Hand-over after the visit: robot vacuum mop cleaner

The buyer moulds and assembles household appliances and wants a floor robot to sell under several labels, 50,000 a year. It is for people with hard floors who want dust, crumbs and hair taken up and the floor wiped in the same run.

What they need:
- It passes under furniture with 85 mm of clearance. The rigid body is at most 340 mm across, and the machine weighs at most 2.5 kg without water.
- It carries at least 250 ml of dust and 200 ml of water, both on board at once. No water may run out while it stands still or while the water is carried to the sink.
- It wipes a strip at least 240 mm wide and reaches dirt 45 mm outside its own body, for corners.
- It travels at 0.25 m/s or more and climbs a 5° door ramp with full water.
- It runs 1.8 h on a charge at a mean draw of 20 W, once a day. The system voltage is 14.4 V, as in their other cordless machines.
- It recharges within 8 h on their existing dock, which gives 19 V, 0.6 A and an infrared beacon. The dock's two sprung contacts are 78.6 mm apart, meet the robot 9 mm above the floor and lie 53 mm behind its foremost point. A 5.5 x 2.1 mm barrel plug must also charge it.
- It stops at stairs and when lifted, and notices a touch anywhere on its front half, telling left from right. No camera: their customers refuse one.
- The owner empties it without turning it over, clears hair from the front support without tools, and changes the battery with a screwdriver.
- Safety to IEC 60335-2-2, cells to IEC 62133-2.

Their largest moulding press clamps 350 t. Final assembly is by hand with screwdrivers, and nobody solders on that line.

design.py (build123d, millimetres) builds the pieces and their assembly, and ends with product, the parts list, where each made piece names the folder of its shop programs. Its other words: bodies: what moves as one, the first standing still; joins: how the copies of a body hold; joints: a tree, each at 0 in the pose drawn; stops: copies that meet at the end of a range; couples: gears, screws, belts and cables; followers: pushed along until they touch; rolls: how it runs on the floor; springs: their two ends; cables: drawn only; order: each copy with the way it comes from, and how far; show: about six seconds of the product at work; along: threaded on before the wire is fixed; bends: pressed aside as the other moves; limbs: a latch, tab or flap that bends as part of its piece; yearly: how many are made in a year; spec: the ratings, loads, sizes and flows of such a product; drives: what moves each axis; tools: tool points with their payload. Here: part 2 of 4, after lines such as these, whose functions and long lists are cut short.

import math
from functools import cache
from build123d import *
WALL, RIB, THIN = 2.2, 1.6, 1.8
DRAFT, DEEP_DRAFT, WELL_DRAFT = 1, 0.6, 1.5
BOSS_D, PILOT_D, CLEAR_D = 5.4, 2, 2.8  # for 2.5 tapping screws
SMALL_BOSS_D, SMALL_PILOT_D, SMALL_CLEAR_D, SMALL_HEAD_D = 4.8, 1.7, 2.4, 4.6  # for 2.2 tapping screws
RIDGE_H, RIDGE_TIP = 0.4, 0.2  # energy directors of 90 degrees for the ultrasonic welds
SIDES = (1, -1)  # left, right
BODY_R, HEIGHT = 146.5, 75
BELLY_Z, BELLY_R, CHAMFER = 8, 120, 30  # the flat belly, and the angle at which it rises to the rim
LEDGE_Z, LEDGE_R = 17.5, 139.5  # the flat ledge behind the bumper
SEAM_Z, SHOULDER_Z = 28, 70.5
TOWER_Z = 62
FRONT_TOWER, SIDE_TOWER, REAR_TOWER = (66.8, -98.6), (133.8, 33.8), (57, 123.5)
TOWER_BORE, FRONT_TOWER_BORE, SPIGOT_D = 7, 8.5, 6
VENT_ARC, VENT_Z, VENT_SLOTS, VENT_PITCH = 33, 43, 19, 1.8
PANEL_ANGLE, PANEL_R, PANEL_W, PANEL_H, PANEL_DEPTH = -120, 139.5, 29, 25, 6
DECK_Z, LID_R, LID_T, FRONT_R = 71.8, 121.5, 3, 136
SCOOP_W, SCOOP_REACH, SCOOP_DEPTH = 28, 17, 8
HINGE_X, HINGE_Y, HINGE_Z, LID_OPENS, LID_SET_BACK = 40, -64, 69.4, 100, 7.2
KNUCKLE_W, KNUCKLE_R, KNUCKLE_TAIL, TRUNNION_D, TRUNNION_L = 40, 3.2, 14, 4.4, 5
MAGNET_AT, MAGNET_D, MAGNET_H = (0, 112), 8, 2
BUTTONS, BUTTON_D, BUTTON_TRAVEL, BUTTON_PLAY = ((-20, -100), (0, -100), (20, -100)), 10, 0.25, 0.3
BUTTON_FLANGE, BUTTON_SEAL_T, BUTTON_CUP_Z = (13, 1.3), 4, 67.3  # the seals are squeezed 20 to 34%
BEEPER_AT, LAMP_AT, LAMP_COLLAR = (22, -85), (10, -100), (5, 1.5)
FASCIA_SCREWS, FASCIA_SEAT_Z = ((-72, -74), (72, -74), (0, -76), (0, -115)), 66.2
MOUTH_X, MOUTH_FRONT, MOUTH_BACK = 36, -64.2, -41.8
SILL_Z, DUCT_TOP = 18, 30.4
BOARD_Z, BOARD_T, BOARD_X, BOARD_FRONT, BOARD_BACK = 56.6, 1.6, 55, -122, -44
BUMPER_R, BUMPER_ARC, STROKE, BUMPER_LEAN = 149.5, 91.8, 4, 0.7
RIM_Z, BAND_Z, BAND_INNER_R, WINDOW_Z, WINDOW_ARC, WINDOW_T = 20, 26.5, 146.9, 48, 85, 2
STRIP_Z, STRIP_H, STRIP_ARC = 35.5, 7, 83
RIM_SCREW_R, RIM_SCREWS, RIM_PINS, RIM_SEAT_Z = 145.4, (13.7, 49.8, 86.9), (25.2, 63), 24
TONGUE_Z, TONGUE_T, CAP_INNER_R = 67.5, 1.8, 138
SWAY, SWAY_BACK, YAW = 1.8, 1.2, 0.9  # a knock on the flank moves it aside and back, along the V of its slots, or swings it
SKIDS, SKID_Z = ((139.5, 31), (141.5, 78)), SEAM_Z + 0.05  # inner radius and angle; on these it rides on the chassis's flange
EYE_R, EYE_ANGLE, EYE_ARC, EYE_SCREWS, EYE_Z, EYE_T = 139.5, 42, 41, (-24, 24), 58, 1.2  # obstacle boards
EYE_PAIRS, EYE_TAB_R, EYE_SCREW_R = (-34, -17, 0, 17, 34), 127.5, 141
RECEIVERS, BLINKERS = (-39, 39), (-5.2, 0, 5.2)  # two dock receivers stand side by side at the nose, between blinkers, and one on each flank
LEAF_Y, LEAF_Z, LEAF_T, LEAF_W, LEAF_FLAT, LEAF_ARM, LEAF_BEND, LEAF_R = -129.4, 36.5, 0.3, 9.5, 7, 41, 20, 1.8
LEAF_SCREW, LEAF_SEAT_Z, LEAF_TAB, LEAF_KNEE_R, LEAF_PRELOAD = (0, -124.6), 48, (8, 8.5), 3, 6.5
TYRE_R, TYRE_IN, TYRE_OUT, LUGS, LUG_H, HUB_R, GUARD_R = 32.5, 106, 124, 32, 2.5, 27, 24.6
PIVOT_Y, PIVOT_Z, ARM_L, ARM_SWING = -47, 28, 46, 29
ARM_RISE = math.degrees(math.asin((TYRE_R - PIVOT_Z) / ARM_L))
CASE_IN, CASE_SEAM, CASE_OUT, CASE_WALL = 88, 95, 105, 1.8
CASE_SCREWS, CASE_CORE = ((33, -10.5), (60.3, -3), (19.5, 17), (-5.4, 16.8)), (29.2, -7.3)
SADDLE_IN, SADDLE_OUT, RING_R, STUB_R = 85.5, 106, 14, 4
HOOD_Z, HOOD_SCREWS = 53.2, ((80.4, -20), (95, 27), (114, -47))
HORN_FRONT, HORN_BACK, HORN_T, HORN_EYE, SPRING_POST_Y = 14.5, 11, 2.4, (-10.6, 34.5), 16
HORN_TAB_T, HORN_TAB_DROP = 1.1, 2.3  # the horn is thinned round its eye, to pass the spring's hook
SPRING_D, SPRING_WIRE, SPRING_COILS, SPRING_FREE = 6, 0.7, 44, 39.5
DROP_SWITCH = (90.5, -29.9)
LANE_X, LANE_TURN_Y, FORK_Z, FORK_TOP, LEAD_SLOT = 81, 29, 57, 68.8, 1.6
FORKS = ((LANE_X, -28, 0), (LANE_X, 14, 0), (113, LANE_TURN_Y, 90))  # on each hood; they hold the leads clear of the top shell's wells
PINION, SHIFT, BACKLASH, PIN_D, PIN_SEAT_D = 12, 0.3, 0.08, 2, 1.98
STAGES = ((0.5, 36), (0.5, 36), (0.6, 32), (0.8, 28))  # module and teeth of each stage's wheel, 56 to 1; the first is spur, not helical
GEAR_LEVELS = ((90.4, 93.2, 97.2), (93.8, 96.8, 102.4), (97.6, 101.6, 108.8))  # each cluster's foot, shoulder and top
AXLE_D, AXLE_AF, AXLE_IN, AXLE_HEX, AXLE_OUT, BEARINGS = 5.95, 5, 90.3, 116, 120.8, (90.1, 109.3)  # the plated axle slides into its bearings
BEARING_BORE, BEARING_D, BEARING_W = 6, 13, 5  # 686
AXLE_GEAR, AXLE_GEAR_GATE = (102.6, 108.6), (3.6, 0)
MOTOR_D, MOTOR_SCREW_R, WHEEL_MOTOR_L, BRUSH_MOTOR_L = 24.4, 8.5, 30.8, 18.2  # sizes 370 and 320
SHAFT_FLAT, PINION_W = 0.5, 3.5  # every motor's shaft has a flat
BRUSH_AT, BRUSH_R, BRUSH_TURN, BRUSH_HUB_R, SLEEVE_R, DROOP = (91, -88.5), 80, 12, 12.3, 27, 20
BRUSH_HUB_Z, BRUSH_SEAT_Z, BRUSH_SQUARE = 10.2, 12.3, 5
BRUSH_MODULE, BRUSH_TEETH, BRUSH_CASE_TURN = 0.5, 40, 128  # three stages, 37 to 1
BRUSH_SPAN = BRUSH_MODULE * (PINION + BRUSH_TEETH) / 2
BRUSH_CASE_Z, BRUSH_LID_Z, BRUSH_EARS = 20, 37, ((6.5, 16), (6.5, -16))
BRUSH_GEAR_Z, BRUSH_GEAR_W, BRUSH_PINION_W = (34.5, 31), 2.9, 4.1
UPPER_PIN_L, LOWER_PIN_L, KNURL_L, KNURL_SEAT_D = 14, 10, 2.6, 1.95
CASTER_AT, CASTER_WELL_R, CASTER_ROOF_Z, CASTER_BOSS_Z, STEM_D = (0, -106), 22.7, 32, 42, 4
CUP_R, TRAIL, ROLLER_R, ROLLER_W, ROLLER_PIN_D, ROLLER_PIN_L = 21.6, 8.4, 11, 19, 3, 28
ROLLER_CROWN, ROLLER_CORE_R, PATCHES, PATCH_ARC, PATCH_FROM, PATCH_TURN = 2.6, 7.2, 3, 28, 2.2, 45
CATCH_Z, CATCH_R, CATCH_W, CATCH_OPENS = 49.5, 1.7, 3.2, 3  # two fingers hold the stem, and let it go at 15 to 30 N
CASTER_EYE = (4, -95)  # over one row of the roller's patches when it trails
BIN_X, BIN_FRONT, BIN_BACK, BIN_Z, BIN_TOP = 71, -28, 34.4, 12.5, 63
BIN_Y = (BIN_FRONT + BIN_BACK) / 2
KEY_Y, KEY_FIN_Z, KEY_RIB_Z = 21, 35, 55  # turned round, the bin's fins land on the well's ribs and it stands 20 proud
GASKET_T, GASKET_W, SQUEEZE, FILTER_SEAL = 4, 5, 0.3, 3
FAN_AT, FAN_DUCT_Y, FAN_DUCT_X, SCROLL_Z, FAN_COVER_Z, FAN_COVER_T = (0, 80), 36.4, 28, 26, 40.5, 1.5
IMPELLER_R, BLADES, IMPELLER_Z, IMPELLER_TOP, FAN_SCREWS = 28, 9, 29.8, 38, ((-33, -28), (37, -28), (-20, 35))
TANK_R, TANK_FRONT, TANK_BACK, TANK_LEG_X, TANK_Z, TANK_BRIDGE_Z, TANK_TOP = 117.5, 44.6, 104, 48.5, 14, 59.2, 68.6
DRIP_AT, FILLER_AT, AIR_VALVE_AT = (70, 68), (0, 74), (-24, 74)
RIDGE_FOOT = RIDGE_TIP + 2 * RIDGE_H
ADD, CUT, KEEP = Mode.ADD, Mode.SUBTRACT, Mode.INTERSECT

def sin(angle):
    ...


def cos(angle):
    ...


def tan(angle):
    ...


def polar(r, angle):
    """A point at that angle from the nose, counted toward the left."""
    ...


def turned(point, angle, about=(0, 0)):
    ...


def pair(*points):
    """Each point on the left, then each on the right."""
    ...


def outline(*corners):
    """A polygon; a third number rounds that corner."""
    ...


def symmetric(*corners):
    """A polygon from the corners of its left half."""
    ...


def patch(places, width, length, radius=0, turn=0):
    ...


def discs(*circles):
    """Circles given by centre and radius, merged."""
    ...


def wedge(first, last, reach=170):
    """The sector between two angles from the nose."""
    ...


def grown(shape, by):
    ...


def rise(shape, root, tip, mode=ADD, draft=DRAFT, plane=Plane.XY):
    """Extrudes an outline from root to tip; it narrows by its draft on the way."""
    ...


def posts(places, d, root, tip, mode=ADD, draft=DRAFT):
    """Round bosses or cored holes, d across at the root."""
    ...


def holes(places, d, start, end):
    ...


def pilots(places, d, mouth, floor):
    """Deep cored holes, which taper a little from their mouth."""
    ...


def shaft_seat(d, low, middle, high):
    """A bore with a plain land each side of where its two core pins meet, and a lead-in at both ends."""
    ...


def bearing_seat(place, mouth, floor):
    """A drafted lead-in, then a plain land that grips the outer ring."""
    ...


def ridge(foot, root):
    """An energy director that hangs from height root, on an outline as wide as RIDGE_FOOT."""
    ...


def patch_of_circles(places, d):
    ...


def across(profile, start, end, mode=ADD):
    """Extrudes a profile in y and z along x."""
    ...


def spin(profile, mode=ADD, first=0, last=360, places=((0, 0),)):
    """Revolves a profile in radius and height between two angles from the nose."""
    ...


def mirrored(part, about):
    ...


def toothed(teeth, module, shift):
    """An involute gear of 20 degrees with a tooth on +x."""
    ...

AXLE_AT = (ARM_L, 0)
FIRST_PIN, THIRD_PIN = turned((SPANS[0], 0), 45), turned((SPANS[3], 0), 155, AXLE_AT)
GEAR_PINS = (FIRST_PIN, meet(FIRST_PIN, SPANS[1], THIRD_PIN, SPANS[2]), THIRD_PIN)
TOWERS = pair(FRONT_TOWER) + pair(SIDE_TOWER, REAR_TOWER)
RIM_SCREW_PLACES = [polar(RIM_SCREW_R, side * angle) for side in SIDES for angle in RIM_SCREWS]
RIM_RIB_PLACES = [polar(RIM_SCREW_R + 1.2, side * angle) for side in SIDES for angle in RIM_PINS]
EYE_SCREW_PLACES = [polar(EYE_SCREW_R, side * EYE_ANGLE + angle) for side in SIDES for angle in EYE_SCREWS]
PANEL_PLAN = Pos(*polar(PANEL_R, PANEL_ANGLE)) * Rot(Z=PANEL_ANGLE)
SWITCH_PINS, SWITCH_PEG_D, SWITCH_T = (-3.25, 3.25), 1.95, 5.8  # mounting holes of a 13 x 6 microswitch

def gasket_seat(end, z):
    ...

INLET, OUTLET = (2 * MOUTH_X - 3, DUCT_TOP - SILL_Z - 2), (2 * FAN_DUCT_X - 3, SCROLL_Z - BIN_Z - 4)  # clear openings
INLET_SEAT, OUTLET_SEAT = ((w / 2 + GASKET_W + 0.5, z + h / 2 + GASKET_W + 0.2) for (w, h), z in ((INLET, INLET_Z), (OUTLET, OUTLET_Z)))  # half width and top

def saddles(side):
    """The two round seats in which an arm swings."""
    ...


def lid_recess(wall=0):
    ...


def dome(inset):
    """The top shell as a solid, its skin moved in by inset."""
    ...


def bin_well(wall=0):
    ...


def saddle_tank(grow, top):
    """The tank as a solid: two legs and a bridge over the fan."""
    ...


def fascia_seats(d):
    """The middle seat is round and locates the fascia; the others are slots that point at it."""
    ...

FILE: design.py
def make_top_shell():
    knuckles, under, scoop = pair((HINGE_X, HINGE_Y + (KNUCKLE_TAIL - 6.4) / 2)), DECK_Z - WALL, [(0, LID_R + SCOOP_REACH / 2 - 1.5)]
    pocket_z, pocket_l, key_z = HINGE_Z - KNUCKLE_R - 0.8, KNUCKLE_TAIL + 6.8, BUTTON_CUP_Z
    with BuildPart() as shell:
        add(dome(0))
        add(dome(WALL), mode=CUT)
        rise(patch([(0, -95)], 300, 170), SEAM_Z - 1, TONGUE_Z + TONGUE_T + 0.4, CUT)  # open behind the bumper
        # Wells for the bin and the tank
        rise(bin_well(THIN), DECK_Z - 1, BELLY_Z + WALL + 0.5, draft=WELL_DRAFT)
        add(saddle_tank(0.5 + THIN, DECK_Z - 1))
        rise(bin_well(), DECK_Z + 1, BELLY_Z, CUT, WELL_DRAFT)
        add(saddle_tank(0.5, DECK_Z + 1), mode=CUT)
        rise(patch(pair((BIN_X + 2.3, BIN_Y - KEY_Y)), 4, 1.9), BELLY_Z + WALL + 0.5, KEY_RIB_Z, draft=DEEP_DRAFT)  # key the bin
        holes(pair(DRIP_AT), 8, TANK_Z - 3, TANK_Z)
        rise(patch([(0, BIN_FRONT - 2)], 2 * MOUTH_X + 26, 10), BELLY_Z, DUCT_TOP + 6, CUT)
        rise(patch([(0, BIN_BACK + 2)], 2 * OUTLET_SEAT[0] + 3, 8), BELLY_Z, OUTLET_SEAT[1] + 1, CUT)
        # Notches for the grille and the switch panel
        rise(wedge(180 - VENT_ARC - 0.1, 180 + VENT_ARC + 0.1) - discs(((0, 0), 142)), SEAM_Z - 1, VENT_Z + 0.1, CUT, DEEP_DRAFT)
        rise(PANEL_PLAN * patch([(0, -6)], PANEL_W + 0.9, 10), SEAM_Z - 1, SEAM_Z + PANEL_H + 0.15, CUT, DEEP_DRAFT)
        # Screw bosses, and pockets for hinges, buttons, fascia and magnet
        posts(TOWERS, SPIGOT_D + 0.2, HEIGHT - 1.5, TOWER_Z, draft=DEEP_DRAFT)
        rise(lid_recess() & patch(TOWERS[:2], 10, 10), HEIGHT, DECK_Z, CUT, 0)
        holes(TOWERS, 2.3, TOWER_Z, under)
        rise(patch(knuckles, KNUCKLE_W + 4.8, pocket_l + 4.2, 1), under + 1, pocket_z - 1.2)
        rise(patch(pair((HINGE_X, HINGE_Y)), KNUCKLE_W + 2 * TRUNNION_L + 4.6, TRUNNION_D + 5), under + 1, HINGE_Z - TRUNNION_D / 2 - 2)
        rise(patch(scoop, SCOOP_W + 2 * THIN, SCOOP_REACH + 3 + 2 * THIN, 7 + THIN), under + 1, DECK_Z - SCOOP_DEPTH - THIN)
        posts(pair((DROP_SWITCH[0] + SWITCH_PINS[0], DROP_SWITCH[1])), 3.4, under + 1, HOOD_Z + SWITCH_T + 0.4)  # keep the drop switches on their pegs
        posts(BUTTONS, BUTTON_FLANGE[0] + 3.8, under + 1, key_z - 1.5)
        rise(fascia_seats(SMALL_BOSS_D + 3.6), under + 1, FASCIA_SEAT_Z - THIN)
        posts([MAGNET_AT], MAGNET_D + 2.6, under + 1, under - 1.6)
        rise(patch(knuckles, KNUCKLE_W + 0.8, pocket_l), DECK_Z + 0.1, pocket_z, CUT)
        r = TRUNNION_D / 2 + 0.1
        trough = discs(((HINGE_Y, HINGE_Z), r)) + outline((HINGE_Y - r, HINGE_Z), (HINGE_Y + r, HINGE_Z), (HINGE_Y + r + 0.05, DECK_Z + 0.1), (HINGE_Y - r - 0.05, DECK_Z + 0.1))
        for x, _ in knuckles:
            across(trough, x - KNUCKLE_W / 2 - TRUNNION_L - 0.4, x + KNUCKLE_W / 2 + TRUNNION_L + 0.4, CUT)
        rise(patch(scoop, SCOOP_W, SCOOP_REACH + 3, 7), DECK_Z + 0.1, DECK_Z - SCOOP_DEPTH, CUT)  # lets a fingertip under the lid
        posts(BUTTONS, BUTTON_FLANGE[0] + 0.7, DECK_Z, key_z, CUT)
        holes(BUTTONS, 4.3, DECK_Z, key_z - 2)
        posts([LAMP_AT], LAMP_COLLAR[0], DECK_Z, DECK_Z + LAMP_COLLAR[1])  # keeps spilt water from the lamp's hole
        posts([LAMP_AT], 2.2, DECK_Z + LAMP_COLLAR[1], under, CUT)
        rise(fascia_seats(SMALL_BOSS_D + 0.5), DECK_Z, FASCIA_SEAT_Z, CUT)
        rise(fascia_seats(SMALL_CLEAR_D), FASCIA_SEAT_Z, FASCIA_SEAT_Z - 2, CUT, 0)
        holes([MAGNET_AT], MAGNET_D + 0.1, DECK_Z, DECK_Z - MAGNET_H)
    return shell.part


def hinge_notch():
    """Its front wall leans as the open lid does, and is the lid's stop."""
    stop = lambda z: HINGE_Y - (HEIGHT - HINGE_Z - (z - HINGE_Z) * cos(LID_OPENS)) / sin(LID_OPENS)
    return outline((stop(DECK_Z), DECK_Z), (HINGE_Y + 10, DECK_Z), (HINGE_Y + 10, HEIGHT), (stop(HEIGHT), HEIGHT))


def make_fascia():
    with BuildPart() as fascia:
        rise(discs(((0, 0), LID_R + 0.3)) & patch([(0, HINGE_Y + LID_SET_BACK - 1.8 - 50)], 300, 100), DECK_Z, HEIGHT, draft=DEEP_DRAFT)
        for x, _ in pair((HINGE_X, 0)):
            across(hinge_notch(), x - KNUCKLE_W / 2 - 0.3, x + KNUCKLE_W / 2 + 0.3, CUT)
        posts(FASCIA_SCREWS, SMALL_BOSS_D + 0.4, DECK_Z, FASCIA_SEAT_Z)
        holes(FASCIA_SCREWS, SMALL_PILOT_D, FASCIA_SEAT_Z, DECK_Z + 0.8)
        posts(BUTTONS, BUTTON_D + 0.5, DECK_Z, HEIGHT, CUT, DEEP_DRAFT)
        posts([LAMP_AT], LAMP_COLLAR[0] + 0.6, DECK_Z, DECK_Z + LAMP_COLLAR[1] + 0.3, CUT)  # the lamp shines through the thin spot
    return fascia.part


def make_lid():
    under, knuckles, slot = HEIGHT - LID_T, pair((HINGE_X, HINGE_Y)), (KNUCKLE_W - 5.4) / 5
    with BuildPart() as hinges:
        nose, tail = HINGE_Y - KNUCKLE_R, HINGE_Y + KNUCKLE_TAIL
        arm = outline((nose, HINGE_Z), (nose + 0.1, HEIGHT, 2.5), (tail, HEIGHT), (tail, under), turned((0, -KNUCKLE_R), 23, (HINGE_Y, HINGE_Z)))
        for x, _ in knuckles:
            across(arm + discs(((HINGE_Y, HINGE_Z), KNUCKLE_R)), x - KNUCKLE_W / 2, x + KNUCKLE_W / 2)
        slots = [(x + slot * k, tail - 7) for x, _ in knuckles for k in range(-2, 3)]
        rise(patch(slots, slot - 1.7, 2 * (KNUCKLE_TAIL - 6)), HINGE_Z - KNUCKLE_R - 0.5, under, CUT)  # cores them out to ribs
        for x, _ in knuckles:
            for side in SIDES:
                across(discs(((HINGE_Y, HINGE_Z), TRUNNION_D / 2)), x + side * (KNUCKLE_W / 2 - 1), x + side * (KNUCKLE_W / 2 + TRUNNION_L))
    with BuildPart() as lid:
        rise(discs(((0, 0), LID_R)) & patch([(0, HINGE_Y + LID_SET_BACK + 100)], 300, 200), under, HEIGHT, draft=0)
        chamfer(lid.edges().group_by(Axis.Z)[-1].filter_by(GeomType.CIRCLE), 0.6)
        add(hinges.part)
        posts([MAGNET_AT, *pair((100, 0))], MAGNET_D + 3, HEIGHT - 1, DECK_Z)  # the shut lid lies on these
        holes([MAGNET_AT], MAGNET_D + 0.1, DECK_Z, DECK_Z + MAGNET_H + 0.1)
    return lid.part


def make_button():
    """It stands on its switch, with play under the fascia and room for the foam seal below its flange."""
    foot, flange, (flange_d, flange_t) = BOARD_Z + BOARD_T + 5, DECK_Z - BUTTON_PLAY, BUTTON_FLANGE
    with BuildPart() as button:
        posts([(0, 0)], flange_d, flange - flange_t, flange, draft=0)
        posts([(0, 0)], BUTTON_D, flange, HEIGHT)
        chamfer(button.edges().group_by(Axis.Z)[-1], 0.4)
        posts([(0, 0)], BUTTON_D - 2.8, flange - flange_t, HEIGHT - 1.6, CUT)
        posts([(0, 0)], 4.1, HEIGHT - 1, foot, draft=DEEP_DRAFT)
    return button.part


def button_seal_outline():
    return discs(((0, 0), BUTTON_FLANGE[0] / 2)) - discs(((0, 0), 2.3))


def make_button_seal():
    """Closed-cell foam under a button's flange: it keeps water from the board and lifts the button."""
    with BuildPart() as seal:
        rise(button_seal_outline(), 0, BUTTON_SEAL_T, draft=0)
    return seal.part


# ---------------------------------------------------------------- bumper


def bumper_r(z):
    return BUMPER_R - BUMPER_LEAN * (z - BAND_Z) / (SHOULDER_Z - BAND_Z)


def bumper_skin(low, high, inset=0):
    """The profile of all that lies inside the bumper's face, or inside a face behind it."""
    return outline((0, low), (bumper_r(low) - inset, low), (bumper_r(high) - inset, high), (0, high))


def rim_sector(first, last, r=100):
    return wedge(first, last) - discs(((0, 0), r))


def spokes(angles, inner, outer, width):
    return patch([Pos(*polar((inner + outer) / 2, angle)) * Rot(Z=angle) for angle in angles], width, outer - inner)


def skids():
    return Sketch([face for r, angle in SKIDS for face in spokes((angle, -angle), r, BAND_INNER_R + 0.6, RIB).faces()])


def make_bumper_band():
    with BuildPart() as band:
        spin(bumper_skin(BAND_Z, SHOULDER_Z), first=180, last=540)
        posts([(0, 0)], 2 * (BAND_INNER_R + 0.45), SHOULDER_Z, BAND_Z, CUT, DEEP_DRAFT)
        rise(rim_sector(BUMPER_ARC - 0.2, 360.2 - BUMPER_ARC), SHOULDER_Z + 0.5, BAND_Z - 0.5, CUT, DEEP_DRAFT)
        rise(rim_sector(-WINDOW_ARC, WINDOW_ARC), SHOULDER_Z + 0.5, WINDOW_Z, CUT, DEEP_DRAFT)
        posts(RIM_RIB_PLACES, 3.4, BAND_Z, WINDOW_Z + 3, draft=DEEP_DRAFT)  # the window stands against these
        rise(rim_sector(-80, 80, bumper_r(WINDOW_Z) - WINDOW_T - 0.1), WINDOW_Z, WINDOW_Z + 4, CUT, 0)
        posts(RIM_SCREW_PLACES, SMALL_BOSS_D + 0.4, BAND_Z, BAND_Z + 9.5)
        pilots(RIM_SCREW_PLACES, SMALL_PILOT_D, BAND_Z, BAND_Z + 8)
        rise(skids(), SKID_Z, SKID_Z + 5)
    return band.part


def make_bumper_window():
    with BuildPart() as window:
        spin(bumper_skin(WINDOW_Z, SHOULDER_Z), first=180, last=540)
        spin(bumper_skin(WINDOW_Z, SHOULDER_Z, WINDOW_T), CUT, 180, 540)
        rise(rim_sector(-WINDOW_ARC + 0.06, WINDOW_ARC - 0.06), SHOULDER_Z + 0.5, WINDOW_Z - 0.5, KEEP, DEEP_DRAFT)
    return window.part


def make_bumper_strip():
    low, high = STRIP_Z, STRIP_Z + STRIP_H
    with BuildPart() as strip:
        spin(outline((bumper_r(low), low), (bumper_r(low) + 1.3, low, 0.8), (bumper_r(high) + 1.3, high, 0.8), (bumper_r(high), high)), first=-STRIP_ARC, last=STRIP_ARC)
    return strip.part


def make_bumper_cap():
    r, top, lip = bumper_r(SHOULDER_Z), HEIGHT - 0.3, TONGUE_Z + TONGUE_T
    inner, tongues = CAP_INNER_R, pair((FRONT_TOWER[0], FRONT_TOWER[1] + STROKE))
    play = outline((0, 0), (SWAY, -SWAY_BACK), (SWAY, -STROKE - 0.3), (-SWAY, -STROKE - 0.3), (-SWAY, -SWAY_BACK))
    slot = offset(play, SPIGOT_D / 2 + 0.09, mode=Mode.PRIVATE)  # the leaf spring draws its V onto the spigot, and so centres the bumper
    with BuildPart() as cap:
        spin(outline((r, SHOULDER_Z), (r - 0.1, top, 3.8), (inner + 0.1, top, 0.8), (inner, TONGUE_Z), (inner + 1.7, TONGUE_Z), (inner + 1.9, top - WALL), (r - 3.4, top - WALL), (r - 3.3, SHOULDER_Z)), first=-BUMPER_ARC + 0.2, last=BUMPER_ARC - 0.2)
        spin(outline((r - 3.3, SHOULDER_Z), (r - 3.2, SHOULDER_Z - 2), (r - WINDOW_T - 0.1, SHOULDER_Z - 2), (r - WINDOW_T - 0.05, SHOULDER_Z)), first=1 - WINDOW_ARC, last=WINDOW_ARC - 1)
        for first in (WINDOW_ARC + 0.5, 1 - BUMPER_ARC):  # tongues that locate it in the band's ends
            spin(outline((r - 3.3, SHOULDER_Z), (r - 3.2, SHOULDER_Z - 2), (BAND_INNER_R + 0.3, SHOULDER_Z - 2), (BAND_INNER_R + 0.4, SHOULDER_Z)), first=first, last=first + BUMPER_ARC - WINDOW_ARC - 1.5)
        spin(outline((inner - 8, TONGUE_Z), (inner + 1, TONGUE_Z), (inner + 1, lip), (inner - 8, lip)), first=-80, last=80)
        rise(patch([(x, y - 11) for x, y in tongues], 17, 38, 8.4) & discs(((0, 0), inner)), TONGUE_Z, lip, draft=0)
        rise(Sketch([Pos(*at) * slot.face() for at in tongues]), TONGUE_Z, lip, CUT, 0)
        rise(spokes(BLINKERS, inner + 0.5, r - 2.6, 1.5), top - 1.6, EYE_Z + EYE_T + 0.8, draft=DEEP_DRAFT)
        posts(EYE_SCREW_PLACES, SMALL_BOSS_D + 0.1, top - 1, EYE_Z + EYE_T, draft=DEEP_DRAFT)
        pilots(EYE_SCREW_PLACES, SMALL_PILOT_D, EYE_Z + EYE_T, top - 3.5)
    return cap.part


def rim_inside(grow=0):
    """The rim's inner edge, which clears the cliff windows and the brush drive, and leaves its end room to swing in."""
    edge = discs(((0, 0), 140.6 + grow))
    for r, first, last, ramp in ((144.6, -7, 7, 2.4), (143.6, 31.3, 56, 0.6), (146.4, 67.5, 82.5, 3), (141.8, 84, BUMPER_ARC + 2, 0.5)):
        slack = grow * 0.4
        notch = outline(polar(100, first), polar(140, first - ramp - slack), polar(r + grow, first - slack), polar(170, (first + last) / 2), polar(r + grow, last + slack), polar(140, last + ramp + slack), polar(100, last))
        edge += notch & discs(((0, 0), r + grow - 0.1))
    return edge


@cache
def make_left_rim():
    screws = RIM_SCREW_PLACES[:3]
    with BuildPart() as rim:
        spin(outline((138, RIM_Z), (BUMPER_R - 0.2, RIM_Z, 1), (BUMPER_R, BAND_Z), (BUMPER_R - 1.7, BAND_Z), (BUMPER_R - 1.9, RIM_Z + 1.8), (138, RIM_Z + 1.8)), first=0.08, last=BUMPER_ARC)
        rise(rim_inside(1.2) & wedge(0.08, BUMPER_ARC), RIM_Z + 0.5, RIM_Z - 0.6, draft=0)  # bead along the inner edge
        rise(outline((-1, -140), (16, -140), (17, -146), (19.5, -150), (-1, -150)) - rim_inside(1.2), RIM_Z - 1, RIM_Z + 0.4, CUT, 0)  # polished facet at the nose
        rise(rim_inside(), RIM_Z - 1, BAND_Z, CUT, 0)
        posts(screws, SMALL_HEAD_D + 2.6, RIM_Z, BAND_Z)
        posts(screws, SMALL_HEAD_D + 0.2, RIM_Z - 1, RIM_SEAT_Z, CUT)
        holes(screws, SMALL_CLEAR_D, RIM_SEAT_Z, BAND_Z)
        pins = [polar(RIM_SCREW_R + 0.3, angle) for angle in RIM_PINS]
        posts(pins, 4.6, RIM_Z + 1, BAND_Z)
        posts(pins, 2.2, RIM_Z, BAND_Z - 1.5, CUT)
    return rim.part


def make_right_rim():
    return mirrored(make_left_rim(), Plane.YZ)


def make_obstacle_board():
    with BuildPart() as board:
        arc = (discs(((0, 0), EYE_R + 6)) - discs(((0, 0), EYE_R - 6))) & wedge(-EYE_ARC, EYE_ARC)
        rise(arc + symmetric((9, -EYE_TAB_R, 1), (24, -EYE_R + 6)), 0, EYE_T, draft=0)
        holes([polar(EYE_SCREW_R, angle) for angle in EYE_SCREWS], SMALL_CLEAR_D, 0, EYE_T)
    return board.part


def make_leaf_spring():
    """The middle's back lies on y = 0, the lower edge on z = 0."""
    seat, knee, radius = LEAF_SEAT_Z - LEAF_Z, LEAF_T * tan(LEAF_BEND / 2), LEAF_KNEE_R
    reach = (LEAF_ARM * cos(LEAF_BEND), -LEAF_ARM * sin(LEAF_BEND))
    tip = (LEAF_FLAT + reach[0], reach[1])
    with BuildPart() as leaf:
        back = [(LEAF_FLAT, 0, radius + LEAF_T), tip, (tip[0] - LEAF_T * sin(LEAF_BEND), tip[1] - LEAF_T * cos(LEAF_BEND)), (LEAF_FLAT - knee, -LEAF_T, radius)]
        rise(symmetric(*back), 0, LEAF_W, draft=0)
        across(outline((0, LEAF_W), (0, seat, LEAF_R), (LEAF_TAB[1], seat), (LEAF_TAB[1], seat + LEAF_T), (-LEAF_T, seat + LEAF_T, LEAF_R + LEAF_T), (-LEAF_T, LEAF_W)), -LEAF_TAB[0] / 2, LEAF_TAB[0] / 2)
        holes([(0, LEAF_SCREW[1] - LEAF_Y)], CLEAR_D, seat - 1, seat + 1)
    return leaf.part


# ---------------------------------------------------------------- wheel modules


def case_outline(inside=False):
    """The gear case's lobes, round the motor, the three pins and the axle."""
    lobes = zip(((0, 0), *GEAR_PINS, AXLE_AT), (13.4, 10.1, 10.1, 10.8, 12.5))
    if inside:
        return discs(*lobes) - patch_of_circles(CASE_SCREWS, 4.8)
    return discs(*[(at, r + 1.7) for at, r in lobes], *[(at, 3.6) for at in CASE_SCREWS], ((30.5, -7), 4.6), ((19.5, 13), 4.2))


def horn_outline():
    """Its front edge stands upright with the wheel up, its back edge with the wheel dropped."""
    back = lambda h: ((HORN_BACK - h * sin(ARM_SWING)) / cos(ARM_SWING), h)
    top = HORN_EYE[1] + 3.2
    shape = outline((-HORN_FRONT, 4), (-6, 4), back(9), (*back(top), 2), (-HORN_FRONT, top, 2)) - discs((HORN_EYE, 1.1))
    return Rot(Z=-ARM_RISE) * shape


def horn(way):
    """One case's half of the horn, with the eye's edge broken."""
    face, tab = CASE_SEAM + way * HORN_TAB_T, Rot(Z=-ARM_RISE) * patch([(0, HORN_EYE[1] - HORN_TAB_DROP + 10)], 60, 20)
    rise(horn_outline(), CASE_SEAM, face, draft=0)
    rise(horn_outline() - tab, face, CASE_SEAM + way * HORN_T, draft=0)
    posts([turned(HORN_EYE, -ARM_RISE)], 2.8, face, face - way * 0.4, CUT, 45)


GEAR_PIN_SPANS = ((88, 104), (90, 104), (92.3, 110.3))
MOTOR_SCREWS = [turned((0, side * MOTOR_SCREW_R), 45) for side in SIDES]


@cache
def make_left_inner_case():
    floor = CASE_IN + CASE_WALL
    with BuildPart() as case:
        rise(case_outline(), CASE_SEAM, CASE_IN)
        horn(-1)
        rise(case_outline(inside=True) - patch_of_circles(CASE_SCREWS, 7), CASE_SEAM, floor, CUT)
        # Pivot ring round the motor, with its thrust collar
        posts([(0, 0)], 2 * RING_R + 0.04, SADDLE_IN + 0.4, SADDLE_IN - 2.5, draft=DEEP_DRAFT)
        posts([(0, 0)], 2 * RING_R + 1.7, CASE_IN, SADDLE_IN + 0.4)
        posts([(0, 0)], MOTOR_D + 0.5, SADDLE_IN - 2.5, CASE_IN, CUT)
        holes([(0, 0)], 6.5, CASE_IN, floor)
        holes(MOTOR_SCREWS, 3.2, CASE_IN, floor)
        # Seats for the gear pins and the inner bearing
        for at, levels, span in zip(GEAR_PINS, GEAR_LEVELS, GEAR_PIN_SPANS):
            posts([at], 4.6, floor - 0.5, levels[0] - 0.15)
            holes([at], PIN_SEAT_D, levels[0], span[0])
        posts([AXLE_AT], BEARING_D + 3.2, floor - 0.5, BEARINGS[0] + BEARING_W - 0.3)
        bearing_seat(AXLE_AT, CASE_SEAM, BEARINGS[0])
        posts([CASE_CORE], 4, CASE_SEAM, floor, CUT)
        holes([AXLE_AT], BEARING_D - 3, CASE_SEAM, floor - 0.2)
        posts(CASE_SCREWS, SMALL_HEAD_D + 0.1, CASE_IN - 3, CASE_SEAM - 2.5, CUT, DEEP_DRAFT)
        holes(CASE_SCREWS, SMALL_CLEAR_D, CASE_IN, CASE_SEAM)
    return case.part


@cache
def make_left_outer_case():
    roof, bulge = CASE_OUT - CASE_WALL, BEARINGS[1]
    with BuildPart() as case:
        rise(case_outline(), CASE_OUT, CASE_SEAM, draft=DEEP_DRAFT)
        horn(1)
        rise(horn_outline() & discs(((0, 0), 15.4), (FIRST_PIN, 12.1), (CASE_SCREWS[3], 3.9)), CASE_SEAM, CASE_OUT, draft=DEEP_DRAFT)  # buttresses the horn
        posts([AXLE_AT], 2 * GUARD_R, CASE_OUT, CASE_OUT + 1.6, draft=0)  # hair guard, inside the hub's rim
        rise(discs((AXLE_AT, 14), (THIRD_PIN, 8.2)), CASE_OUT, bulge + 1.6)
        posts([AXLE_AT], BEARING_D + 3.2, bulge, bulge + BEARING_W + 1.2)
        posts([(0, 0)], 12, CASE_OUT - 1, SADDLE_OUT - 0.3, draft=0)
        posts([(0, 0)], 2 * STUB_R, CASE_OUT, SADDLE_OUT + 2.6, draft=0)
        rise(case_outline(inside=True), CASE_SEAM, roof, CUT)
        rise(discs((AXLE_AT, 12.3), (THIRD_PIN, 6.6)) - patch_of_circles(CASE_SCREWS, 5), roof - 0.5, bulge, CUT)
        keeper = GEAR_LEVELS[0][0] + PINION_W + 0.3
        posts([(0, 0)], 7.4, roof + 0.5, keeper)  # keeps the pinion on its shaft
        posts([(0, 0)], 4.6, keeper, SADDLE_OUT + 1, CUT)
        for at, levels, span in zip(GEAR_PINS, GEAR_LEVELS, GEAR_PIN_SPANS):
            posts([at], 4.6, max(roof, levels[2]) + 1, levels[2] + 0.15)
            holes([at], PIN_D + 0.04, levels[2], span[1] + 0.1)
        bearing_seat(AXLE_AT, bulge, bulge + BEARING_W)
        posts([CASE_CORE], 4, CASE_SEAM, roof, CUT)
        holes([AXLE_AT], BEARING_D - 3, bulge, bulge + BEARING_W + 2)
        pilots(CASE_SCREWS, SMALL_PILOT_D, CASE_SEAM, roof)
    return case.part


def make_right_inner_case():
    return mirrored(make_left_inner_case(), Plane.XY)


def make_right_outer_case():
    return mirrored(make_left_outer_case(), Plane.XY)


def beyond_flat(d):
    """What a shaft's flat takes off it, on +x."""
    return patch([(d / 2 - SHAFT_FLAT + 0.5, 0)], 1, d)


def make_pinion():
    with BuildPart() as pinion:
        rise(toothed(PINION, STAGES[0][0], SHIFT), 0, PINION_W, draft=0)
        rise(discs(((0, 0), PIN_D / 2 - 0.03)) - beyond_flat(PIN_D), 0, PINION_W, CUT, 0)
    return pinion.part


def cluster(module, teeth, width, pinion_module, length):
    """A gear wheel on z = 0 with the next stage's pinion above it."""
    with BuildPart() as gear:
        rise(toothed(teeth, module, -SHIFT), 0, width, draft=0)
        rise(toothed(PINION, pinion_module, SHIFT), width, length, draft=0)
        rise(discs(((0, 0), module * (teeth / 2 - 4.2))) - discs(((0, 0), 2.6)), 0, width - 1.8, CUT, 5)
        holes([(0, 0)], PIN_D + 0.1, 0, length)
    return gear.part


def wheel_cluster(stage):
    foot, shoulder, top = GEAR_LEVELS[stage]
    return cluster(*STAGES[stage], shoulder - foot, STAGES[stage + 1][0], top - foot)


def make_first_gear():
    return wheel_cluster(0)


def make_second_gear():
    return wheel_cluster(1)


def make_third_gear():
    return wheel_cluster(2)

def make_axle_gear():
    module, teeth = STAGES[3]
    with BuildPart() as gear:
        rise(toothed(teeth, module, -SHIFT), *AXLE_GEAR, draft=0)
        rise(discs(((0, 0), 8.2)) - discs(((0, 0), 5)), AXLE_GEAR[0], AXLE_GEAR[1] - 2.2, CUT, 3)
        posts([(0, 0)], 9.4, AXLE_GEAR[0], BEARINGS[0] + BEARING_W + 0.5)
        posts([(0, 0)], 8.2, BEARINGS[0] + BEARING_W + 0.05, BEARINGS[1] - 0.05, draft=0)  # spaces the bearings' inner rings
        rise(patch([AXLE_GEAR_GATE], 2.4, 2), BEARINGS[1], AXLE_GEAR[1], CUT)  # sinks the gate's vestige under the hub's end
        shaft_seat(AXLE_D - 0.06, BEARINGS[0] + BEARING_W, AXLE_GEAR[0], BEARINGS[1])
    return gear.part


def hexagon(across_flats):
    with BuildSketch() as shape:
        RegularPolygon(across_flats / 2, 6, major_radius=False)
    return shape.sketch


AXLE_TAP, AXLE_DRILL = 6.5, 8.5


def make_axle():
    with BuildPart() as axle:
        spin(outline((0, AXLE_IN), (AXLE_D / 2 - 0.4, AXLE_IN), (AXLE_D / 2, AXLE_IN + 0.4), (AXLE_D / 2, AXLE_HEX), (0, AXLE_HEX)))
        rise(hexagon(AXLE_AF), AXLE_HEX, AXLE_OUT, draft=0)
        holes([(0, 0)], 3, AXLE_OUT, AXLE_OUT - AXLE_TAP)  # M3
        holes([(0, 0)], 2.5, AXLE_OUT, AXLE_OUT - AXLE_DRILL)
    return axle.part


HUB_FACE = AXLE_OUT + 1.8


@cache
def make_hub():
    middle = (TYRE_IN + TYRE_OUT) / 2
    with BuildPart() as hub:
        rim = [(HUB_R - 0.1, TYRE_IN), (HUB_R, middle - 1.5), (HUB_R + 0.8, middle - 1), (HUB_R + 0.8, middle + 1), (HUB_R, middle + 1.5), (HUB_R - 0.1, TYRE_OUT - 0.4)]
        face = [(HUB_R - 1.7, TYRE_OUT - 0.4), (HUB_R - 2.2, HUB_FACE), (12, HUB_FACE), (11.5, HUB_FACE + 0.5), (5.5, HUB_FACE + 0.5), (5, HUB_FACE), (0, HUB_FACE)]
        spin(outline(*rim, *face, (0, AXLE_HEX + 0.1), (4.7, AXLE_HEX + 0.1), (4.8, AXLE_OUT), (HUB_R - 1.9, AXLE_OUT), (HUB_R - 1.7, TYRE_IN)))
        rise(patch([Rot(Z=60 * k) * Pos(14.9, 0) for k in range(6)], 21.4, 1.2), AXLE_OUT, AXLE_HEX + 1.5)
        rise(hexagon(AXLE_AF + 0.06), AXLE_HEX, AXLE_OUT, CUT, 0)
        holes([(0, 0)], 3.2, AXLE_OUT, HUB_FACE)
        holes([turned((17, 0), 30 + 120 * k) for k in range(3)], 2.4, HUB_FACE - 0.4, HUB_FACE)
    return hub.part


def make_tyre():
    middle, root = (TYRE_IN + TYRE_OUT) / 2, TYRE_R - LUG_H
    lug = ((root, -3.6), (TYRE_R, -1.7), (TYRE_R, 1.7), (root, 3.6))
    tread = lambda turn: outline(*[turned((r, 0), 360 * (k + turn) / LUGS + angle) for k in range(LUGS) for r, angle in lug])
    with BuildPart() as tyre:
        rise(tread(0), middle - 0.9, TYRE_IN, draft=0)
        rise(tread(0.5), middle + 0.9, TYRE_OUT, draft=0)
        posts([(0, 0)], 2 * TYRE_R - 1.6, middle - 0.9, middle + 0.9, draft=0)
        spin(outline((0, TYRE_IN), (HUB_R - 0.1, TYRE_IN), (HUB_R, middle - 1.5), (HUB_R + 0.8, middle - 1), (HUB_R + 0.8, middle + 1), (HUB_R, middle + 1.5), (HUB_R - 0.1, TYRE_OUT - 0.4), (HUB_R - 0.1, TYRE_OUT), (0, TYRE_OUT)), CUT)
    return tyre.part


def hood_body(wall):
    """The hood as a solid; with no wall, the room under it."""
    top, foot = 2 * TYRE_R + 1.8 + wall, PIVOT_Z - (0 if wall else 1)
    with BuildPart() as arch:
        across(outline((-40 - wall, foot), (-39.3 - wall, top, 30 + wall), (32.3 + wall, top, 30 + wall), (33 + wall, foot)), 100, 130)
        rise(outline((103.8 - wall, -50), (126 + wall, -50), (126 + wall, 40), (103.8 - wall, 40)), foot, top + 1, KEEP, DEEP_DRAFT)
    with BuildPart() as body:
        rise(grown(outline((SADDLE_IN, -63), (SADDLE_OUT, -63), (SADDLE_OUT, 20), (SADDLE_IN, 20)), wall), foot, HOOD_Z - RIB + wall, draft=DEEP_DRAFT)
        add(arch.part)
    return body.part


@cache
def make_left_hood():
    eye_z = PIVOT_Z + HORN_EYE[1]
    hook = [(-1.3, HOOD_Z - 1), (-1.1, eye_z + 2.6), (0.9, eye_z + 2.6), (1.1, eye_z - 0.5), (2.3, eye_z - 0.5), (2.5, eye_z + 1), (4.5, eye_z + 1), (9, HOOD_Z - 1)]
    with BuildPart() as post:
        across(outline(*[(SPRING_POST_Y - 6 + y, z) for y, z in hook]), CASE_SEAM - 2, CASE_SEAM + 2)
        rise(patch([(CASE_SEAM, SPRING_POST_Y)], 2.4, 30), HOOD_Z - 2, HEIGHT, KEEP, DEEP_DRAFT)
    with BuildPart() as hood:
        add(hood_body(RIB))
        for (x, y), (dx, dy) in zip(HOOD_SCREWS, ((1.5, 0), (0, -2.2), (-3, 0))):
            rise(patch([(x + dx, y + dy)], 6.4 + 2 * abs(dx), 6.4 + 2 * abs(dy), 2), PIVOT_Z, PIVOT_Z + WALL, draft=0)
        rise(patch([(SADDLE_OUT + 2.9, PIVOT_Y)], 4, 2 * STUB_R + 3.6), PIVOT_Z, PIVOT_Z + STUB_R + 1.8)  # caps the outer pivot
        for x, y, turn in FORKS:
            fork, foot = Pos(x, y) * Rot(Z=turn), PIVOT_Z + 16 * bool(turn)
            rise(fork * patch([(0, 0)], LEAD_SLOT + 4.4, 2.1), foot, FORK_TOP, draft=DEEP_DRAFT)
            rise(fork * patch([(0, 0)], LEAD_SLOT + 0.25, 3), FORK_TOP, FORK_Z, CUT, DEEP_DRAFT)
        rise(patch([(SADDLE_IN - 2, y) for _, y, _ in FORKS[:2]], 3, 1.7), PIVOT_Z, HOOD_Z, draft=DEEP_DRAFT)
        add(hood_body(0), mode=CUT)
        saddles(1)
        holes(HOOD_SCREWS, CLEAR_D, PIVOT_Z, PIVOT_Z + WALL)
        # The slot's ends stop the arm's horn
        rise(patch([(CASE_SEAM, PIVOT_Y + (HORN_BACK - HORN_FRONT) / 2)], 2 * HORN_T + 1.2, HORN_FRONT + HORN_BACK), HOOD_Z - RIB, HOOD_Z, CUT, 0)
        add(post.part)
        posts([(DROP_SWITCH[0] + x, DROP_SWITCH[1]) for x in SWITCH_PINS], SWITCH_PEG_D, HOOD_Z - 0.5, HOOD_Z + 4.5, draft=DEEP_DRAFT)
    return hood.part


def make_right_hood():
    return mirrored(make_left_hood(), Plane.YZ)


SPRING_FROM, SPRING_TO = PIVOT_Y + HORN_EYE[0] + 6, SPRING_POST_Y - 7.1


def make_wheel_spring():
    with BuildPart() as spring:
        rise(discs(((0, 0), SPRING_D / 2)) - discs(((0, 0), SPRING_D / 2 - SPRING_WIRE)), 0, SPRING_TO - SPRING_FROM, draft=0)
    return spring.part


# ---------------------------------------------------------------- side brushes; x runs from the brush to the motor

BRUSH_MOTOR_AT = (BRUSH_SPAN, 0)
BRUSH_MOTOR_SCREWS = [(BRUSH_SPAN, side * MOTOR_SCREW_R) for side in SIDES]
BRUSH_MOTOR_Z = BRUSH_LID_Z + 1.8
BLIND = 1  # left under the end of a pin


def brush_outline(wall=0):
    return discs(((0, 0), 12.1 + wall), (BRUSH_MOTOR_AT, 11.3 + wall))


def brush_flange():
    return brush_outline(RIB) + patch([(BRUSH_SPAN / 2, 0)], 6, 2 * BRUSH_EARS[0][1] + 6, 2.9)


def make_brush_case():
    floor, seat = BRUSH_CASE_Z + RIB, BRUSH_GEAR_Z[1] - BRUSH_GEAR_W - BRUSH_PINION_W - 0.15
    with BuildPart() as case:
        rise(brush_outline(RIB), BRUSH_LID_Z - WALL, BRUSH_CASE_Z)
        rise(brush_flange(), BRUSH_LID_Z - WALL, BRUSH_LID_Z, draft=0)
        rise(brush_outline(), BRUSH_LID_Z, floor, CUT)
        rise(discs(((0, 0), 13.3)) - discs(((0, 0), 11.8)), BRUSH_CASE_Z, LEDGE_Z + 0.5)  # fills the hole in the belly
        posts([(0, 0)], 11.6, floor + 0.4, LEDGE_Z + 0.2)
        posts([(0, 0)], 8.3, LEDGE_Z, floor + 1, CUT, DEEP_DRAFT)
        posts([BRUSH_MOTOR_AT], 4.6, floor - 0.5, seat)
        holes([BRUSH_MOTOR_AT], KNURL_SEAT_D, BRUSH_CASE_Z + BLIND, seat)
        holes(BRUSH_EARS, CLEAR_D, BRUSH_LID_Z - WALL, BRUSH_LID_Z)
    return case.part


def make_brush_lid():
    with BuildPart() as lid:
        rise(brush_flange(), BRUSH_LID_Z, BRUSH_MOTOR_Z, draft=0)
        rise((brush_outline(-0.15) - brush_outline(-1.3)) - patch([(BRUSH_SPAN - 1, 0)], 12, 40), BRUSH_LID_Z, BRUSH_LID_Z - 1.5, draft=0)
        posts([(0, 0)], 4.8, BRUSH_LID_Z, BRUSH_GEAR_Z[0] + 0.15)
        holes([(0, 0)], KNURL_SEAT_D, BRUSH_GEAR_Z[0], BRUSH_MOTOR_Z - BLIND)
        holes([BRUSH_MOTOR_AT], 6.5, BRUSH_LID_Z, BRUSH_MOTOR_Z)
        holes(BRUSH_MOTOR_SCREWS, 2.2, BRUSH_LID_Z, BRUSH_MOTOR_Z)
        holes(BRUSH_EARS, CLEAR_D, BRUSH_LID_Z, BRUSH_MOTOR_Z)
    return lid.part


def brush_pin(length):
    """Its knurled end is on z = 0."""
    with BuildPart() as pin:
        posts([(0, 0)], PIN_D, 0, length, draft=0)
        chamfer(pin.edges().filter_by(GeomType.CIRCLE), 0.2)
    return pin.part


def make_upper_brush_pin():
    return brush_pin(UPPER_PIN_L)


def make_lower_brush_pin():
    return brush_pin(LOWER_PIN_L)


def make_brush_gear():
    return cluster(BRUSH_MODULE, BRUSH_TEETH, BRUSH_GEAR_W, BRUSH_MODULE, BRUSH_GEAR_W + BRUSH_PINION_W)


def make_brush_shaft():
    foot, top = BRUSH_CASE_Z + RIB + 0.5, BRUSH_GEAR_Z[0] - BRUSH_GEAR_W - BRUSH_PINION_W - 0.15
    with BuildPart() as shaft:
        rise(toothed(BRUSH_TEETH, BRUSH_MODULE, -SHIFT), top - 3.4, top, draft=0)
        posts([(0, 0)], 10.4, top - 3.3, foot, draft=0)
        posts([(0, 0)], 8, foot, LEDGE_Z - 0.1, draft=0)
        rise(patch([(0, 0)], BRUSH_SQUARE, BRUSH_SQUARE, 0.5), LEDGE_Z, BRUSH_SEAT_Z + 1.3, draft=0)
        rise(discs(((0, 0), 7.9)) - discs(((0, 0), 2.8)), top, top - 1.5, CUT, 5)
        holes([(0, 0)], PIN_D + 0.1, top, BRUSH_MOTOR_Z - BLIND - UPPER_PIN_L - 0.4)
        holes([(0, 0)], SMALL_PILOT_D, BRUSH_SEAT_Z, foot - 0.6)
    return shaft.part


TUFT_ROOT, TUFT_START, SLEEVE_W = (10, 14.2), 15, 5.6


def along_arm(r, lift=0):
    """Radius and height of a point on a brush arm's slope, or lifted off it."""
    return r + lift * sin(DROOP), TUFT_ROOT[1] - (r - TUFT_ROOT[0]) * tan(DROOP) + lift * cos(DROOP)


@cache
def make_tuft():
    """A bundle of bristles, as it lies on the floor."""
    start, strands, spread = TUFT_START, 7, 8
    with BuildPart() as tuft:
        side = outline(along_arm(start, -1.1), along_arm(SLEEVE_R + 3, -1.1), (46.7, 0, 45), (BRUSH_R + 1, 0), (BRUSH_R + 1, 0.9), (51, 1, 30), along_arm(SLEEVE_R + 3, 1.1), along_arm(start, 1.1))
        rise(side, -spread, spread, draft=0, plane=Plane.XZ)
        ends = []
        for k in range(strands):
            y, reach = spread * (k / strands - 0.5), BRUSH_R - 0.7 * (k % 3)
            ends += [(reach, y + 0.12), (reach, y + spread / strands - 0.12), (SLEEVE_R + 9 + 5 * (k % 2), (y + spread / strands) * 0.52)]
        rise(outline((start - 2, -1.7), (SLEEVE_R + 2, -1.7), *ends[:-1], (SLEEVE_R + 2, 1.7), (start - 2, 1.7)), -1, 20, KEEP, 0)
    return tuft.part


def make_brush_hub():
    top = LEDGE_Z - 0.2
    with BuildPart() as hub:
        spin(outline((0, BRUSH_HUB_Z), (8.5, BRUSH_HUB_Z, 9), (BRUSH_HUB_R, 14.2, 3), (BRUSH_HUB_R - 0.1, top), (0, top)))
        for k in range(3):
            root = Plane((TUFT_ROOT[0], 0, TUFT_ROOT[1]), (0, 1, 0), (cos(DROOP), 0, -sin(DROOP)))
            rise(patch([(0, 0)], SLEEVE_W, 4.4, 1.6), 0, SLEEVE_R, draft=0, plane=Plane(Rot(Z=120 * k) * root.location))
        posts([(0, 0)], 2 * SLEEVE_R, 0, top, KEEP, 0)
        add([Rot(Z=120 * k) * make_tuft() for k in range(3)], mode=CUT)
        rise(discs(((0, 0), BRUSH_HUB_R - 2.2)) - discs(((0, 0), 5.2)), top, 13.8, CUT, 3)
        rise(patch([(0, 0)], BRUSH_SQUARE + 0.1, BRUSH_SQUARE + 0.1, 0.5), top, BRUSH_SEAT_Z + 1.3, CUT, 0)  # the square carries the torque, not the screw
        posts([(0, 0)], 7, BRUSH_HUB_Z, BRUSH_SEAT_Z, CUT, 10)
        holes([(0, 0)], SMALL_CLEAR_D, BRUSH_SEAT_Z, top)
    return hub.part


# ---------------------------------------------------------------- caster

CUP_Z, CUP_ROOF = 6.6, 2 * ROLLER_R + 2.4
RECESS_W, RECESS_L, RECESS_Z, RECESS_BACK = 35, 26, 8.8, 11.6
JAW_W, JAW_ROOT_Z, SLIT = 6.2, 19, 1.2  # the jaws let the roller go at about 20 N


def roller_pocket(wall=0):
    return patch([(0, -TRAIL)], ROLLER_W + 3.6 + 2 * wall, 2 * (ROLLER_R + 1.2 + wall), 3 + wall) & discs(((0, 0), CUP_R - 0.9 + wall / 4))


def roller_box():
    with BuildPart() as box:
        rise(roller_pocket(THIN) & discs(((0, 0), CUP_R - 1.1)), CUP_Z + 3.4, CUP_ROOF + RIB, draft=DEEP_DRAFT)
    return box.part


def jaw_window():
    return patch([(0, -TRAIL)], ROLLER_PIN_L + 0.8, JAW_W + 2 * SLIT)


def make_caster_cup():
    jaws = jaw_window()
    recess = lambda wall: patch([(0, -TRAIL + 0.5)], RECESS_W + 2 * wall, RECESS_L + 2 * wall, 10 + wall) & discs(((0, 0), CUP_R - 2.4 + wall))
    with BuildPart() as backing:
        rise(recess(1.5), CUP_Z, RECESS_BACK)
        spin(outline((0, CUP_Z + 0.8), (12.8, CUP_Z + 0.8, 29), (CUP_R - 1, CUP_Z + 3.7), (CUP_R - 1, CUP_ROOF), (0, CUP_ROOF)), KEEP)
    with BuildPart() as cup:
        spin(outline((0, CUP_Z), (13, CUP_Z, 30), (CUP_R - 0.2, CUP_Z + 3.2, 2.5), (CUP_R, CUP_ROOF), (CUP_R - THIN, CUP_ROOF), (CUP_R - THIN - 0.2, CUP_Z + 4.3, 1), (12.7, CUP_Z + 1.6, 28), (0, CUP_Z + 1.6)))
        add(backing.part)
        rise(recess(0), CUP_Z - 1, RECESS_Z, CUT)
        rise(jaws, ROLLER_R + 1, CUP_Z, CUT)
        rise(roller_pocket(THIN) & jaws, RECESS_Z, CUP_Z + 3.4, draft=0)
        add(roller_box())
        posts([(0, 0)], 9, CUP_ROOF + 1, CASTER_ROOF_Z - 0.05)
        rise(patch([(0, -TRAIL)], ROLLER_W + 3.6, 2 * (ROLLER_R + 1.2), 3) & discs(((0, 0), CUP_R - 1.6)), CUP_Z - 1, CUP_ROOF, CUT, DEEP_DRAFT)
        # Slits part each side wall into two jaws; the roller's pin snaps past their throat
        throat = ROLLER_PIN_D / 2 - 0.25
        slot = discs(((0, ROLLER_R), ROLLER_PIN_D / 2 + 0.02)) + symmetric((2.2, RECESS_Z - 0.4), (throat, ROLLER_R - 1.2), (throat, ROLLER_R))
        across(Pos(-TRAIL, 0) * slot, -ROLLER_PIN_L / 2 + 0.3, ROLLER_PIN_L / 2 - 0.3, CUT)
        rise(patch([(0, -TRAIL + k * (JAW_W + SLIT) / 2) for k in (-1, 0, 1)], ROLLER_PIN_L - 0.6, SLIT), CUP_Z, JAW_ROOT_Z, CUT, DEEP_DRAFT)
        rise(patch([(0, CASTER_AT[1] - CASTER_EYE[1])], ROLLER_W, 6, 1), CUP_ROOF, CUP_ROOF + RIB, CUT, 0)  # the sensor sees the roller
        shaft_seat(STEM_D - 0.04, CUP_ROOF, (CUP_ROOF + CASTER_ROOF_Z) / 2, CASTER_ROOF_Z)
    return cup.part


def tread_section():
    half, end_r = ROLLER_W / 2, ROLLER_R - ROLLER_CROWN
    with BuildSketch() as section:
        with BuildLine():
            ThreePointArc((end_r, -half), (ROLLER_R, 0), (end_r, half))
            Polyline((end_r, half), (ROLLER_CORE_R - 0.15, half), (ROLLER_CORE_R, PATCH_FROM), (ROLLER_CORE_R, -PATCH_FROM), (ROLLER_CORE_R - 0.15, -half), (end_r, -half))
        make_face()
    return section.sketch


def patch_outline(end):
    """Seen along the axis, the row of patches at one end of the roller; the two rows are staggered."""
    width = 2 * ROLLER_R * sin(PATCH_ARC / 2)
    return spokes([PATCH_TURN + 360 * (k + (1 - end) / 4) / PATCHES for k in range(PATCHES)], ROLLER_CORE_R - 1.5, ROLLER_R + 1, width)


@cache
def roller_patches():
    with BuildPart() as patches:
        for end in SIDES:
            rise(patch_outline(end), end * PATCH_FROM, end * ROLLER_W)
        spin(tread_section(), KEEP)
    return patches.part


def make_roller():
    """The white core; its lands come through the black tread, and the sensor over the caster counts them."""
    half = ROLLER_W / 2
    end = [(ROLLER_CORE_R, PATCH_FROM), (ROLLER_CORE_R - 0.15, half), (ROLLER_CORE_R - 1.5, half), (ROLLER_CORE_R - 1.65, 1), (3.6, 1), (3.4, half + 1.5), (ROLLER_PIN_D / 2 + 0.2, half + 1.5)]
    with BuildPart() as roller:
        spin(outline(*end, (ROLLER_PIN_D / 2 + 0.08, 0), *[(r, -z) for r, z in reversed(end)]))
        add(roller_patches())
    return roller.part


def make_roller_tread():
    with BuildPart() as tread:
        spin(tread_section())
        for end in SIDES:
            rise(patch_outline(end), end * PATCH_FROM, end * ROLLER_W, CUT)
    return tread.part


STEM_HEAD, STEM_TIP, STEM_GROOVE, STEM_GROOVE_D, STEM_TOP = (6.4, 1.4), (0.5, 0.9), (CATCH_Z - 1.3, CATCH_Z + 0.6), 3.25, CATCH_Z + 2.8


def make_caster_stem():
    r, head_r, foot = STEM_D / 2, STEM_HEAD[0] / 2, CUP_ROOF - STEM_HEAD[1]
    with BuildPart() as stem:
        head = [(0, foot), (head_r, foot, 0.4), (head_r, CUP_ROOF), (r, CUP_ROOF)]
        groove = [(r, STEM_GROOVE[0]), (STEM_GROOVE_D / 2, STEM_GROOVE[0]), (STEM_GROOVE_D / 2, STEM_GROOVE[1]), (r, STEM_GROOVE[1])]
        spin(outline(*head, *groove, (r, STEM_TOP - STEM_TIP[1]), (r - STEM_TIP[0], STEM_TOP), (0, STEM_TOP)))
    return stem.part


# ---------------------------------------------------------------- fan; the motor's axis is the origin

OUTLET_Y, FAN_SHAFT_D, FAN_CLIP_BORE = 50, 3, 2.3
FAN_HUB_Z, FAN_KEY_Z = IMPELLER_Z + 1, IMPELLER_TOP - 0.8  # the hub lies between a clip and the end of the shaft's flat


def volute(wall=0):
    """The scroll's room: a spiral from the tongue round to the outlet, which points to the tail."""
    spiral = lambda angle: turned((IMPELLER_R + 2.5 + wall + 11 * (angle - 60) / 300, 0), angle)
    tongue, mouth = (78, OUTLET_Y) if wall else (70, OUTLET_Y + 0.5)
    with BuildSketch() as shape:
        with BuildLine():
            for start, end in ((tongue, 165), (165, 260), (260, 355)):
                ThreePointArc(spiral(start), spiral((start + end) / 2), spiral(end))
            Polyline(spiral(355), (36 + wall, mouth), (-2 - 1.3 * wall, mouth), (12 - 2.1 * wall, 31.5 + 1.1 * wall), spiral(tongue))
        make_face()
    return shape.sketch


def fan_ears():
    return patch([Pos(x, y) * Rot(Z=math.degrees(math.atan2(y, x))) * Pos(-3, 0) for x, y in FAN_SCREWS], 12.6, 6.6, 3.2)


def make_scroll():
    floor = SCROLL_Z + RIB
    with BuildPart() as scroll:
        rise(volute(RIB + 0.1), SCROLL_Z, FAN_COVER_Z, draft=DEEP_DRAFT)
        rise(fan_ears(), SCROLL_Z, floor, draft=0)
        posts(FAN_SCREWS, BOSS_D + 0.6, SCROLL_Z, FAN_COVER_Z, draft=DEEP_DRAFT)
        front, (half, top) = gasket_seat(1, SCROLL_Z) - FAN_AT[1], OUTLET_SEAT
        rise(symmetric((half - 1, front + 1), (half - 1, -20)), SCROLL_Z, floor, draft=0)  # roofs the duct from the bin
        rise(patch([(0, front + 0.9)], 2 * half, 1.8), SCROLL_Z, top, draft=WELL_DRAFT)  # backs the gasket
        rise(volute(), FAN_COVER_Z, floor, CUT, DEEP_DRAFT)
        holes([(0, 0)], 30, SCROLL_Z, floor)
        posts(FAN_SCREWS, CLEAR_D + 0.3, SCROLL_Z, FAN_COVER_Z, CUT, DEEP_DRAFT)
    return scroll.part


FAN_MOTOR_SCREWS = pair((MOTOR_SCREW_R + 1, 0))


def fan_cover_outline():
    corners = [(41, OUTLET_Y, 2), (45, -4, 20), (43, -35, 7), (0, -42, 30), (-41, -34, 7), (-39, 6, 30), (-24, 42, 5), (-4, OUTLET_Y, 4)]
    return outline(*corners) - discs(((0, 0), 3.25)) - patch_of_circles(FAN_MOTOR_SCREWS, 2.2) - patch_of_circles(FAN_SCREWS, CLEAR_D)


def make_fan_cover():
    """An aluminium plate: it carries the motor and gives its 4 W to the air in the scroll, at about 15 K."""
    with BuildPart() as cover:
        rise(fan_cover_outline(), 0, FAN_COVER_T, draft=0)
    return cover.part


def blades(width):
    with BuildSketch() as blade:  # curved back against the turning
        with BuildLine():
            spine = ThreePointArc((13.6, 0), turned((20.5, 0), -33), turned((IMPELLER_R - 0.9, 0), -58))
        SlotArc(spine, width)
    return Sketch([Rot(Z=360 * k / BLADES) * blade.face() for k in range(BLADES)])


def make_impeller():
    plate = IMPELLER_TOP - 1.4
    with BuildPart() as impeller:
        posts([(0, 0)], 2 * IMPELLER_R, plate, IMPELLER_TOP, draft=0)
        rise(blades(1.4), plate, IMPELLER_Z + RIDGE_H)
        ridge(blades(RIDGE_FOOT), IMPELLER_Z + RIDGE_H)
        spin(outline((0, plate), (5, plate), (3.2, plate - 2), (3, FAN_HUB_Z), (0, FAN_HUB_Z)))
        shaft_seat(FAN_SHAFT_D - 0.03, FAN_HUB_Z, (FAN_HUB_Z + IMPELLER_TOP) / 2, IMPELLER_TOP)
        rise(beyond_flat(FAN_SHAFT_D), FAN_HUB_Z + 0.8, FAN_KEY_Z, draft=0)
    return impeller.part


def make_impeller_shroud():
    with BuildPart() as shroud:
        spin(outline((13.1, IMPELLER_Z, 1), (IMPELLER_R - 0.2, IMPELLER_Z), (IMPELLER_R - 0.1, IMPELLER_Z + 0.8), (IMPELLER_R + 1, IMPELLER_Z + 0.8), (IMPELLER_R + 1, IMPELLER_Z - 1.3), (14.4, IMPELLER_Z - 1.3), (14.3, SCROLL_Z + 0.3), (13, SCROLL_Z + 0.3)))
    return shroud.part


MUFFLER_T, MUFFLER_X, MUFFLER_FRONT = 10, 46, 39.5


def muffler_outline():
    return discs(((0, -FAN_AT[1]), BODY_R - 4.5)) & patch([(0, MUFFLER_FRONT + 20)], 2 * MUFFLER_X, 40, 2)


def make_muffler():
    """It roofs the way from the scroll to the grille; the air passes under it, not through it."""
    with BuildPart() as foam:
        rise(muffler_outline(), 0, MUFFLER_T, draft=0)
    return foam.part


def gasket_outline(width, height):
    return patch([(0, 0)], width + 2 * GASKET_W, height + 2 * GASKET_W, 2) - patch([(0, 0)], width, height, 1)


def gasket(opening):
    """Soft semi-closed-cell EPDM foam, 4 kPa as squeezed, faced with a slip film: the bin draws out at about 3 N."""
    with BuildPart() as foam:
        rise(gasket_outline(*opening), 0, GASKET_T, draft=0)
    return foam.part


def make_inlet_gasket():
    return gasket(INLET)


def make_outlet_gasket():
    return gasket(OUTLET)
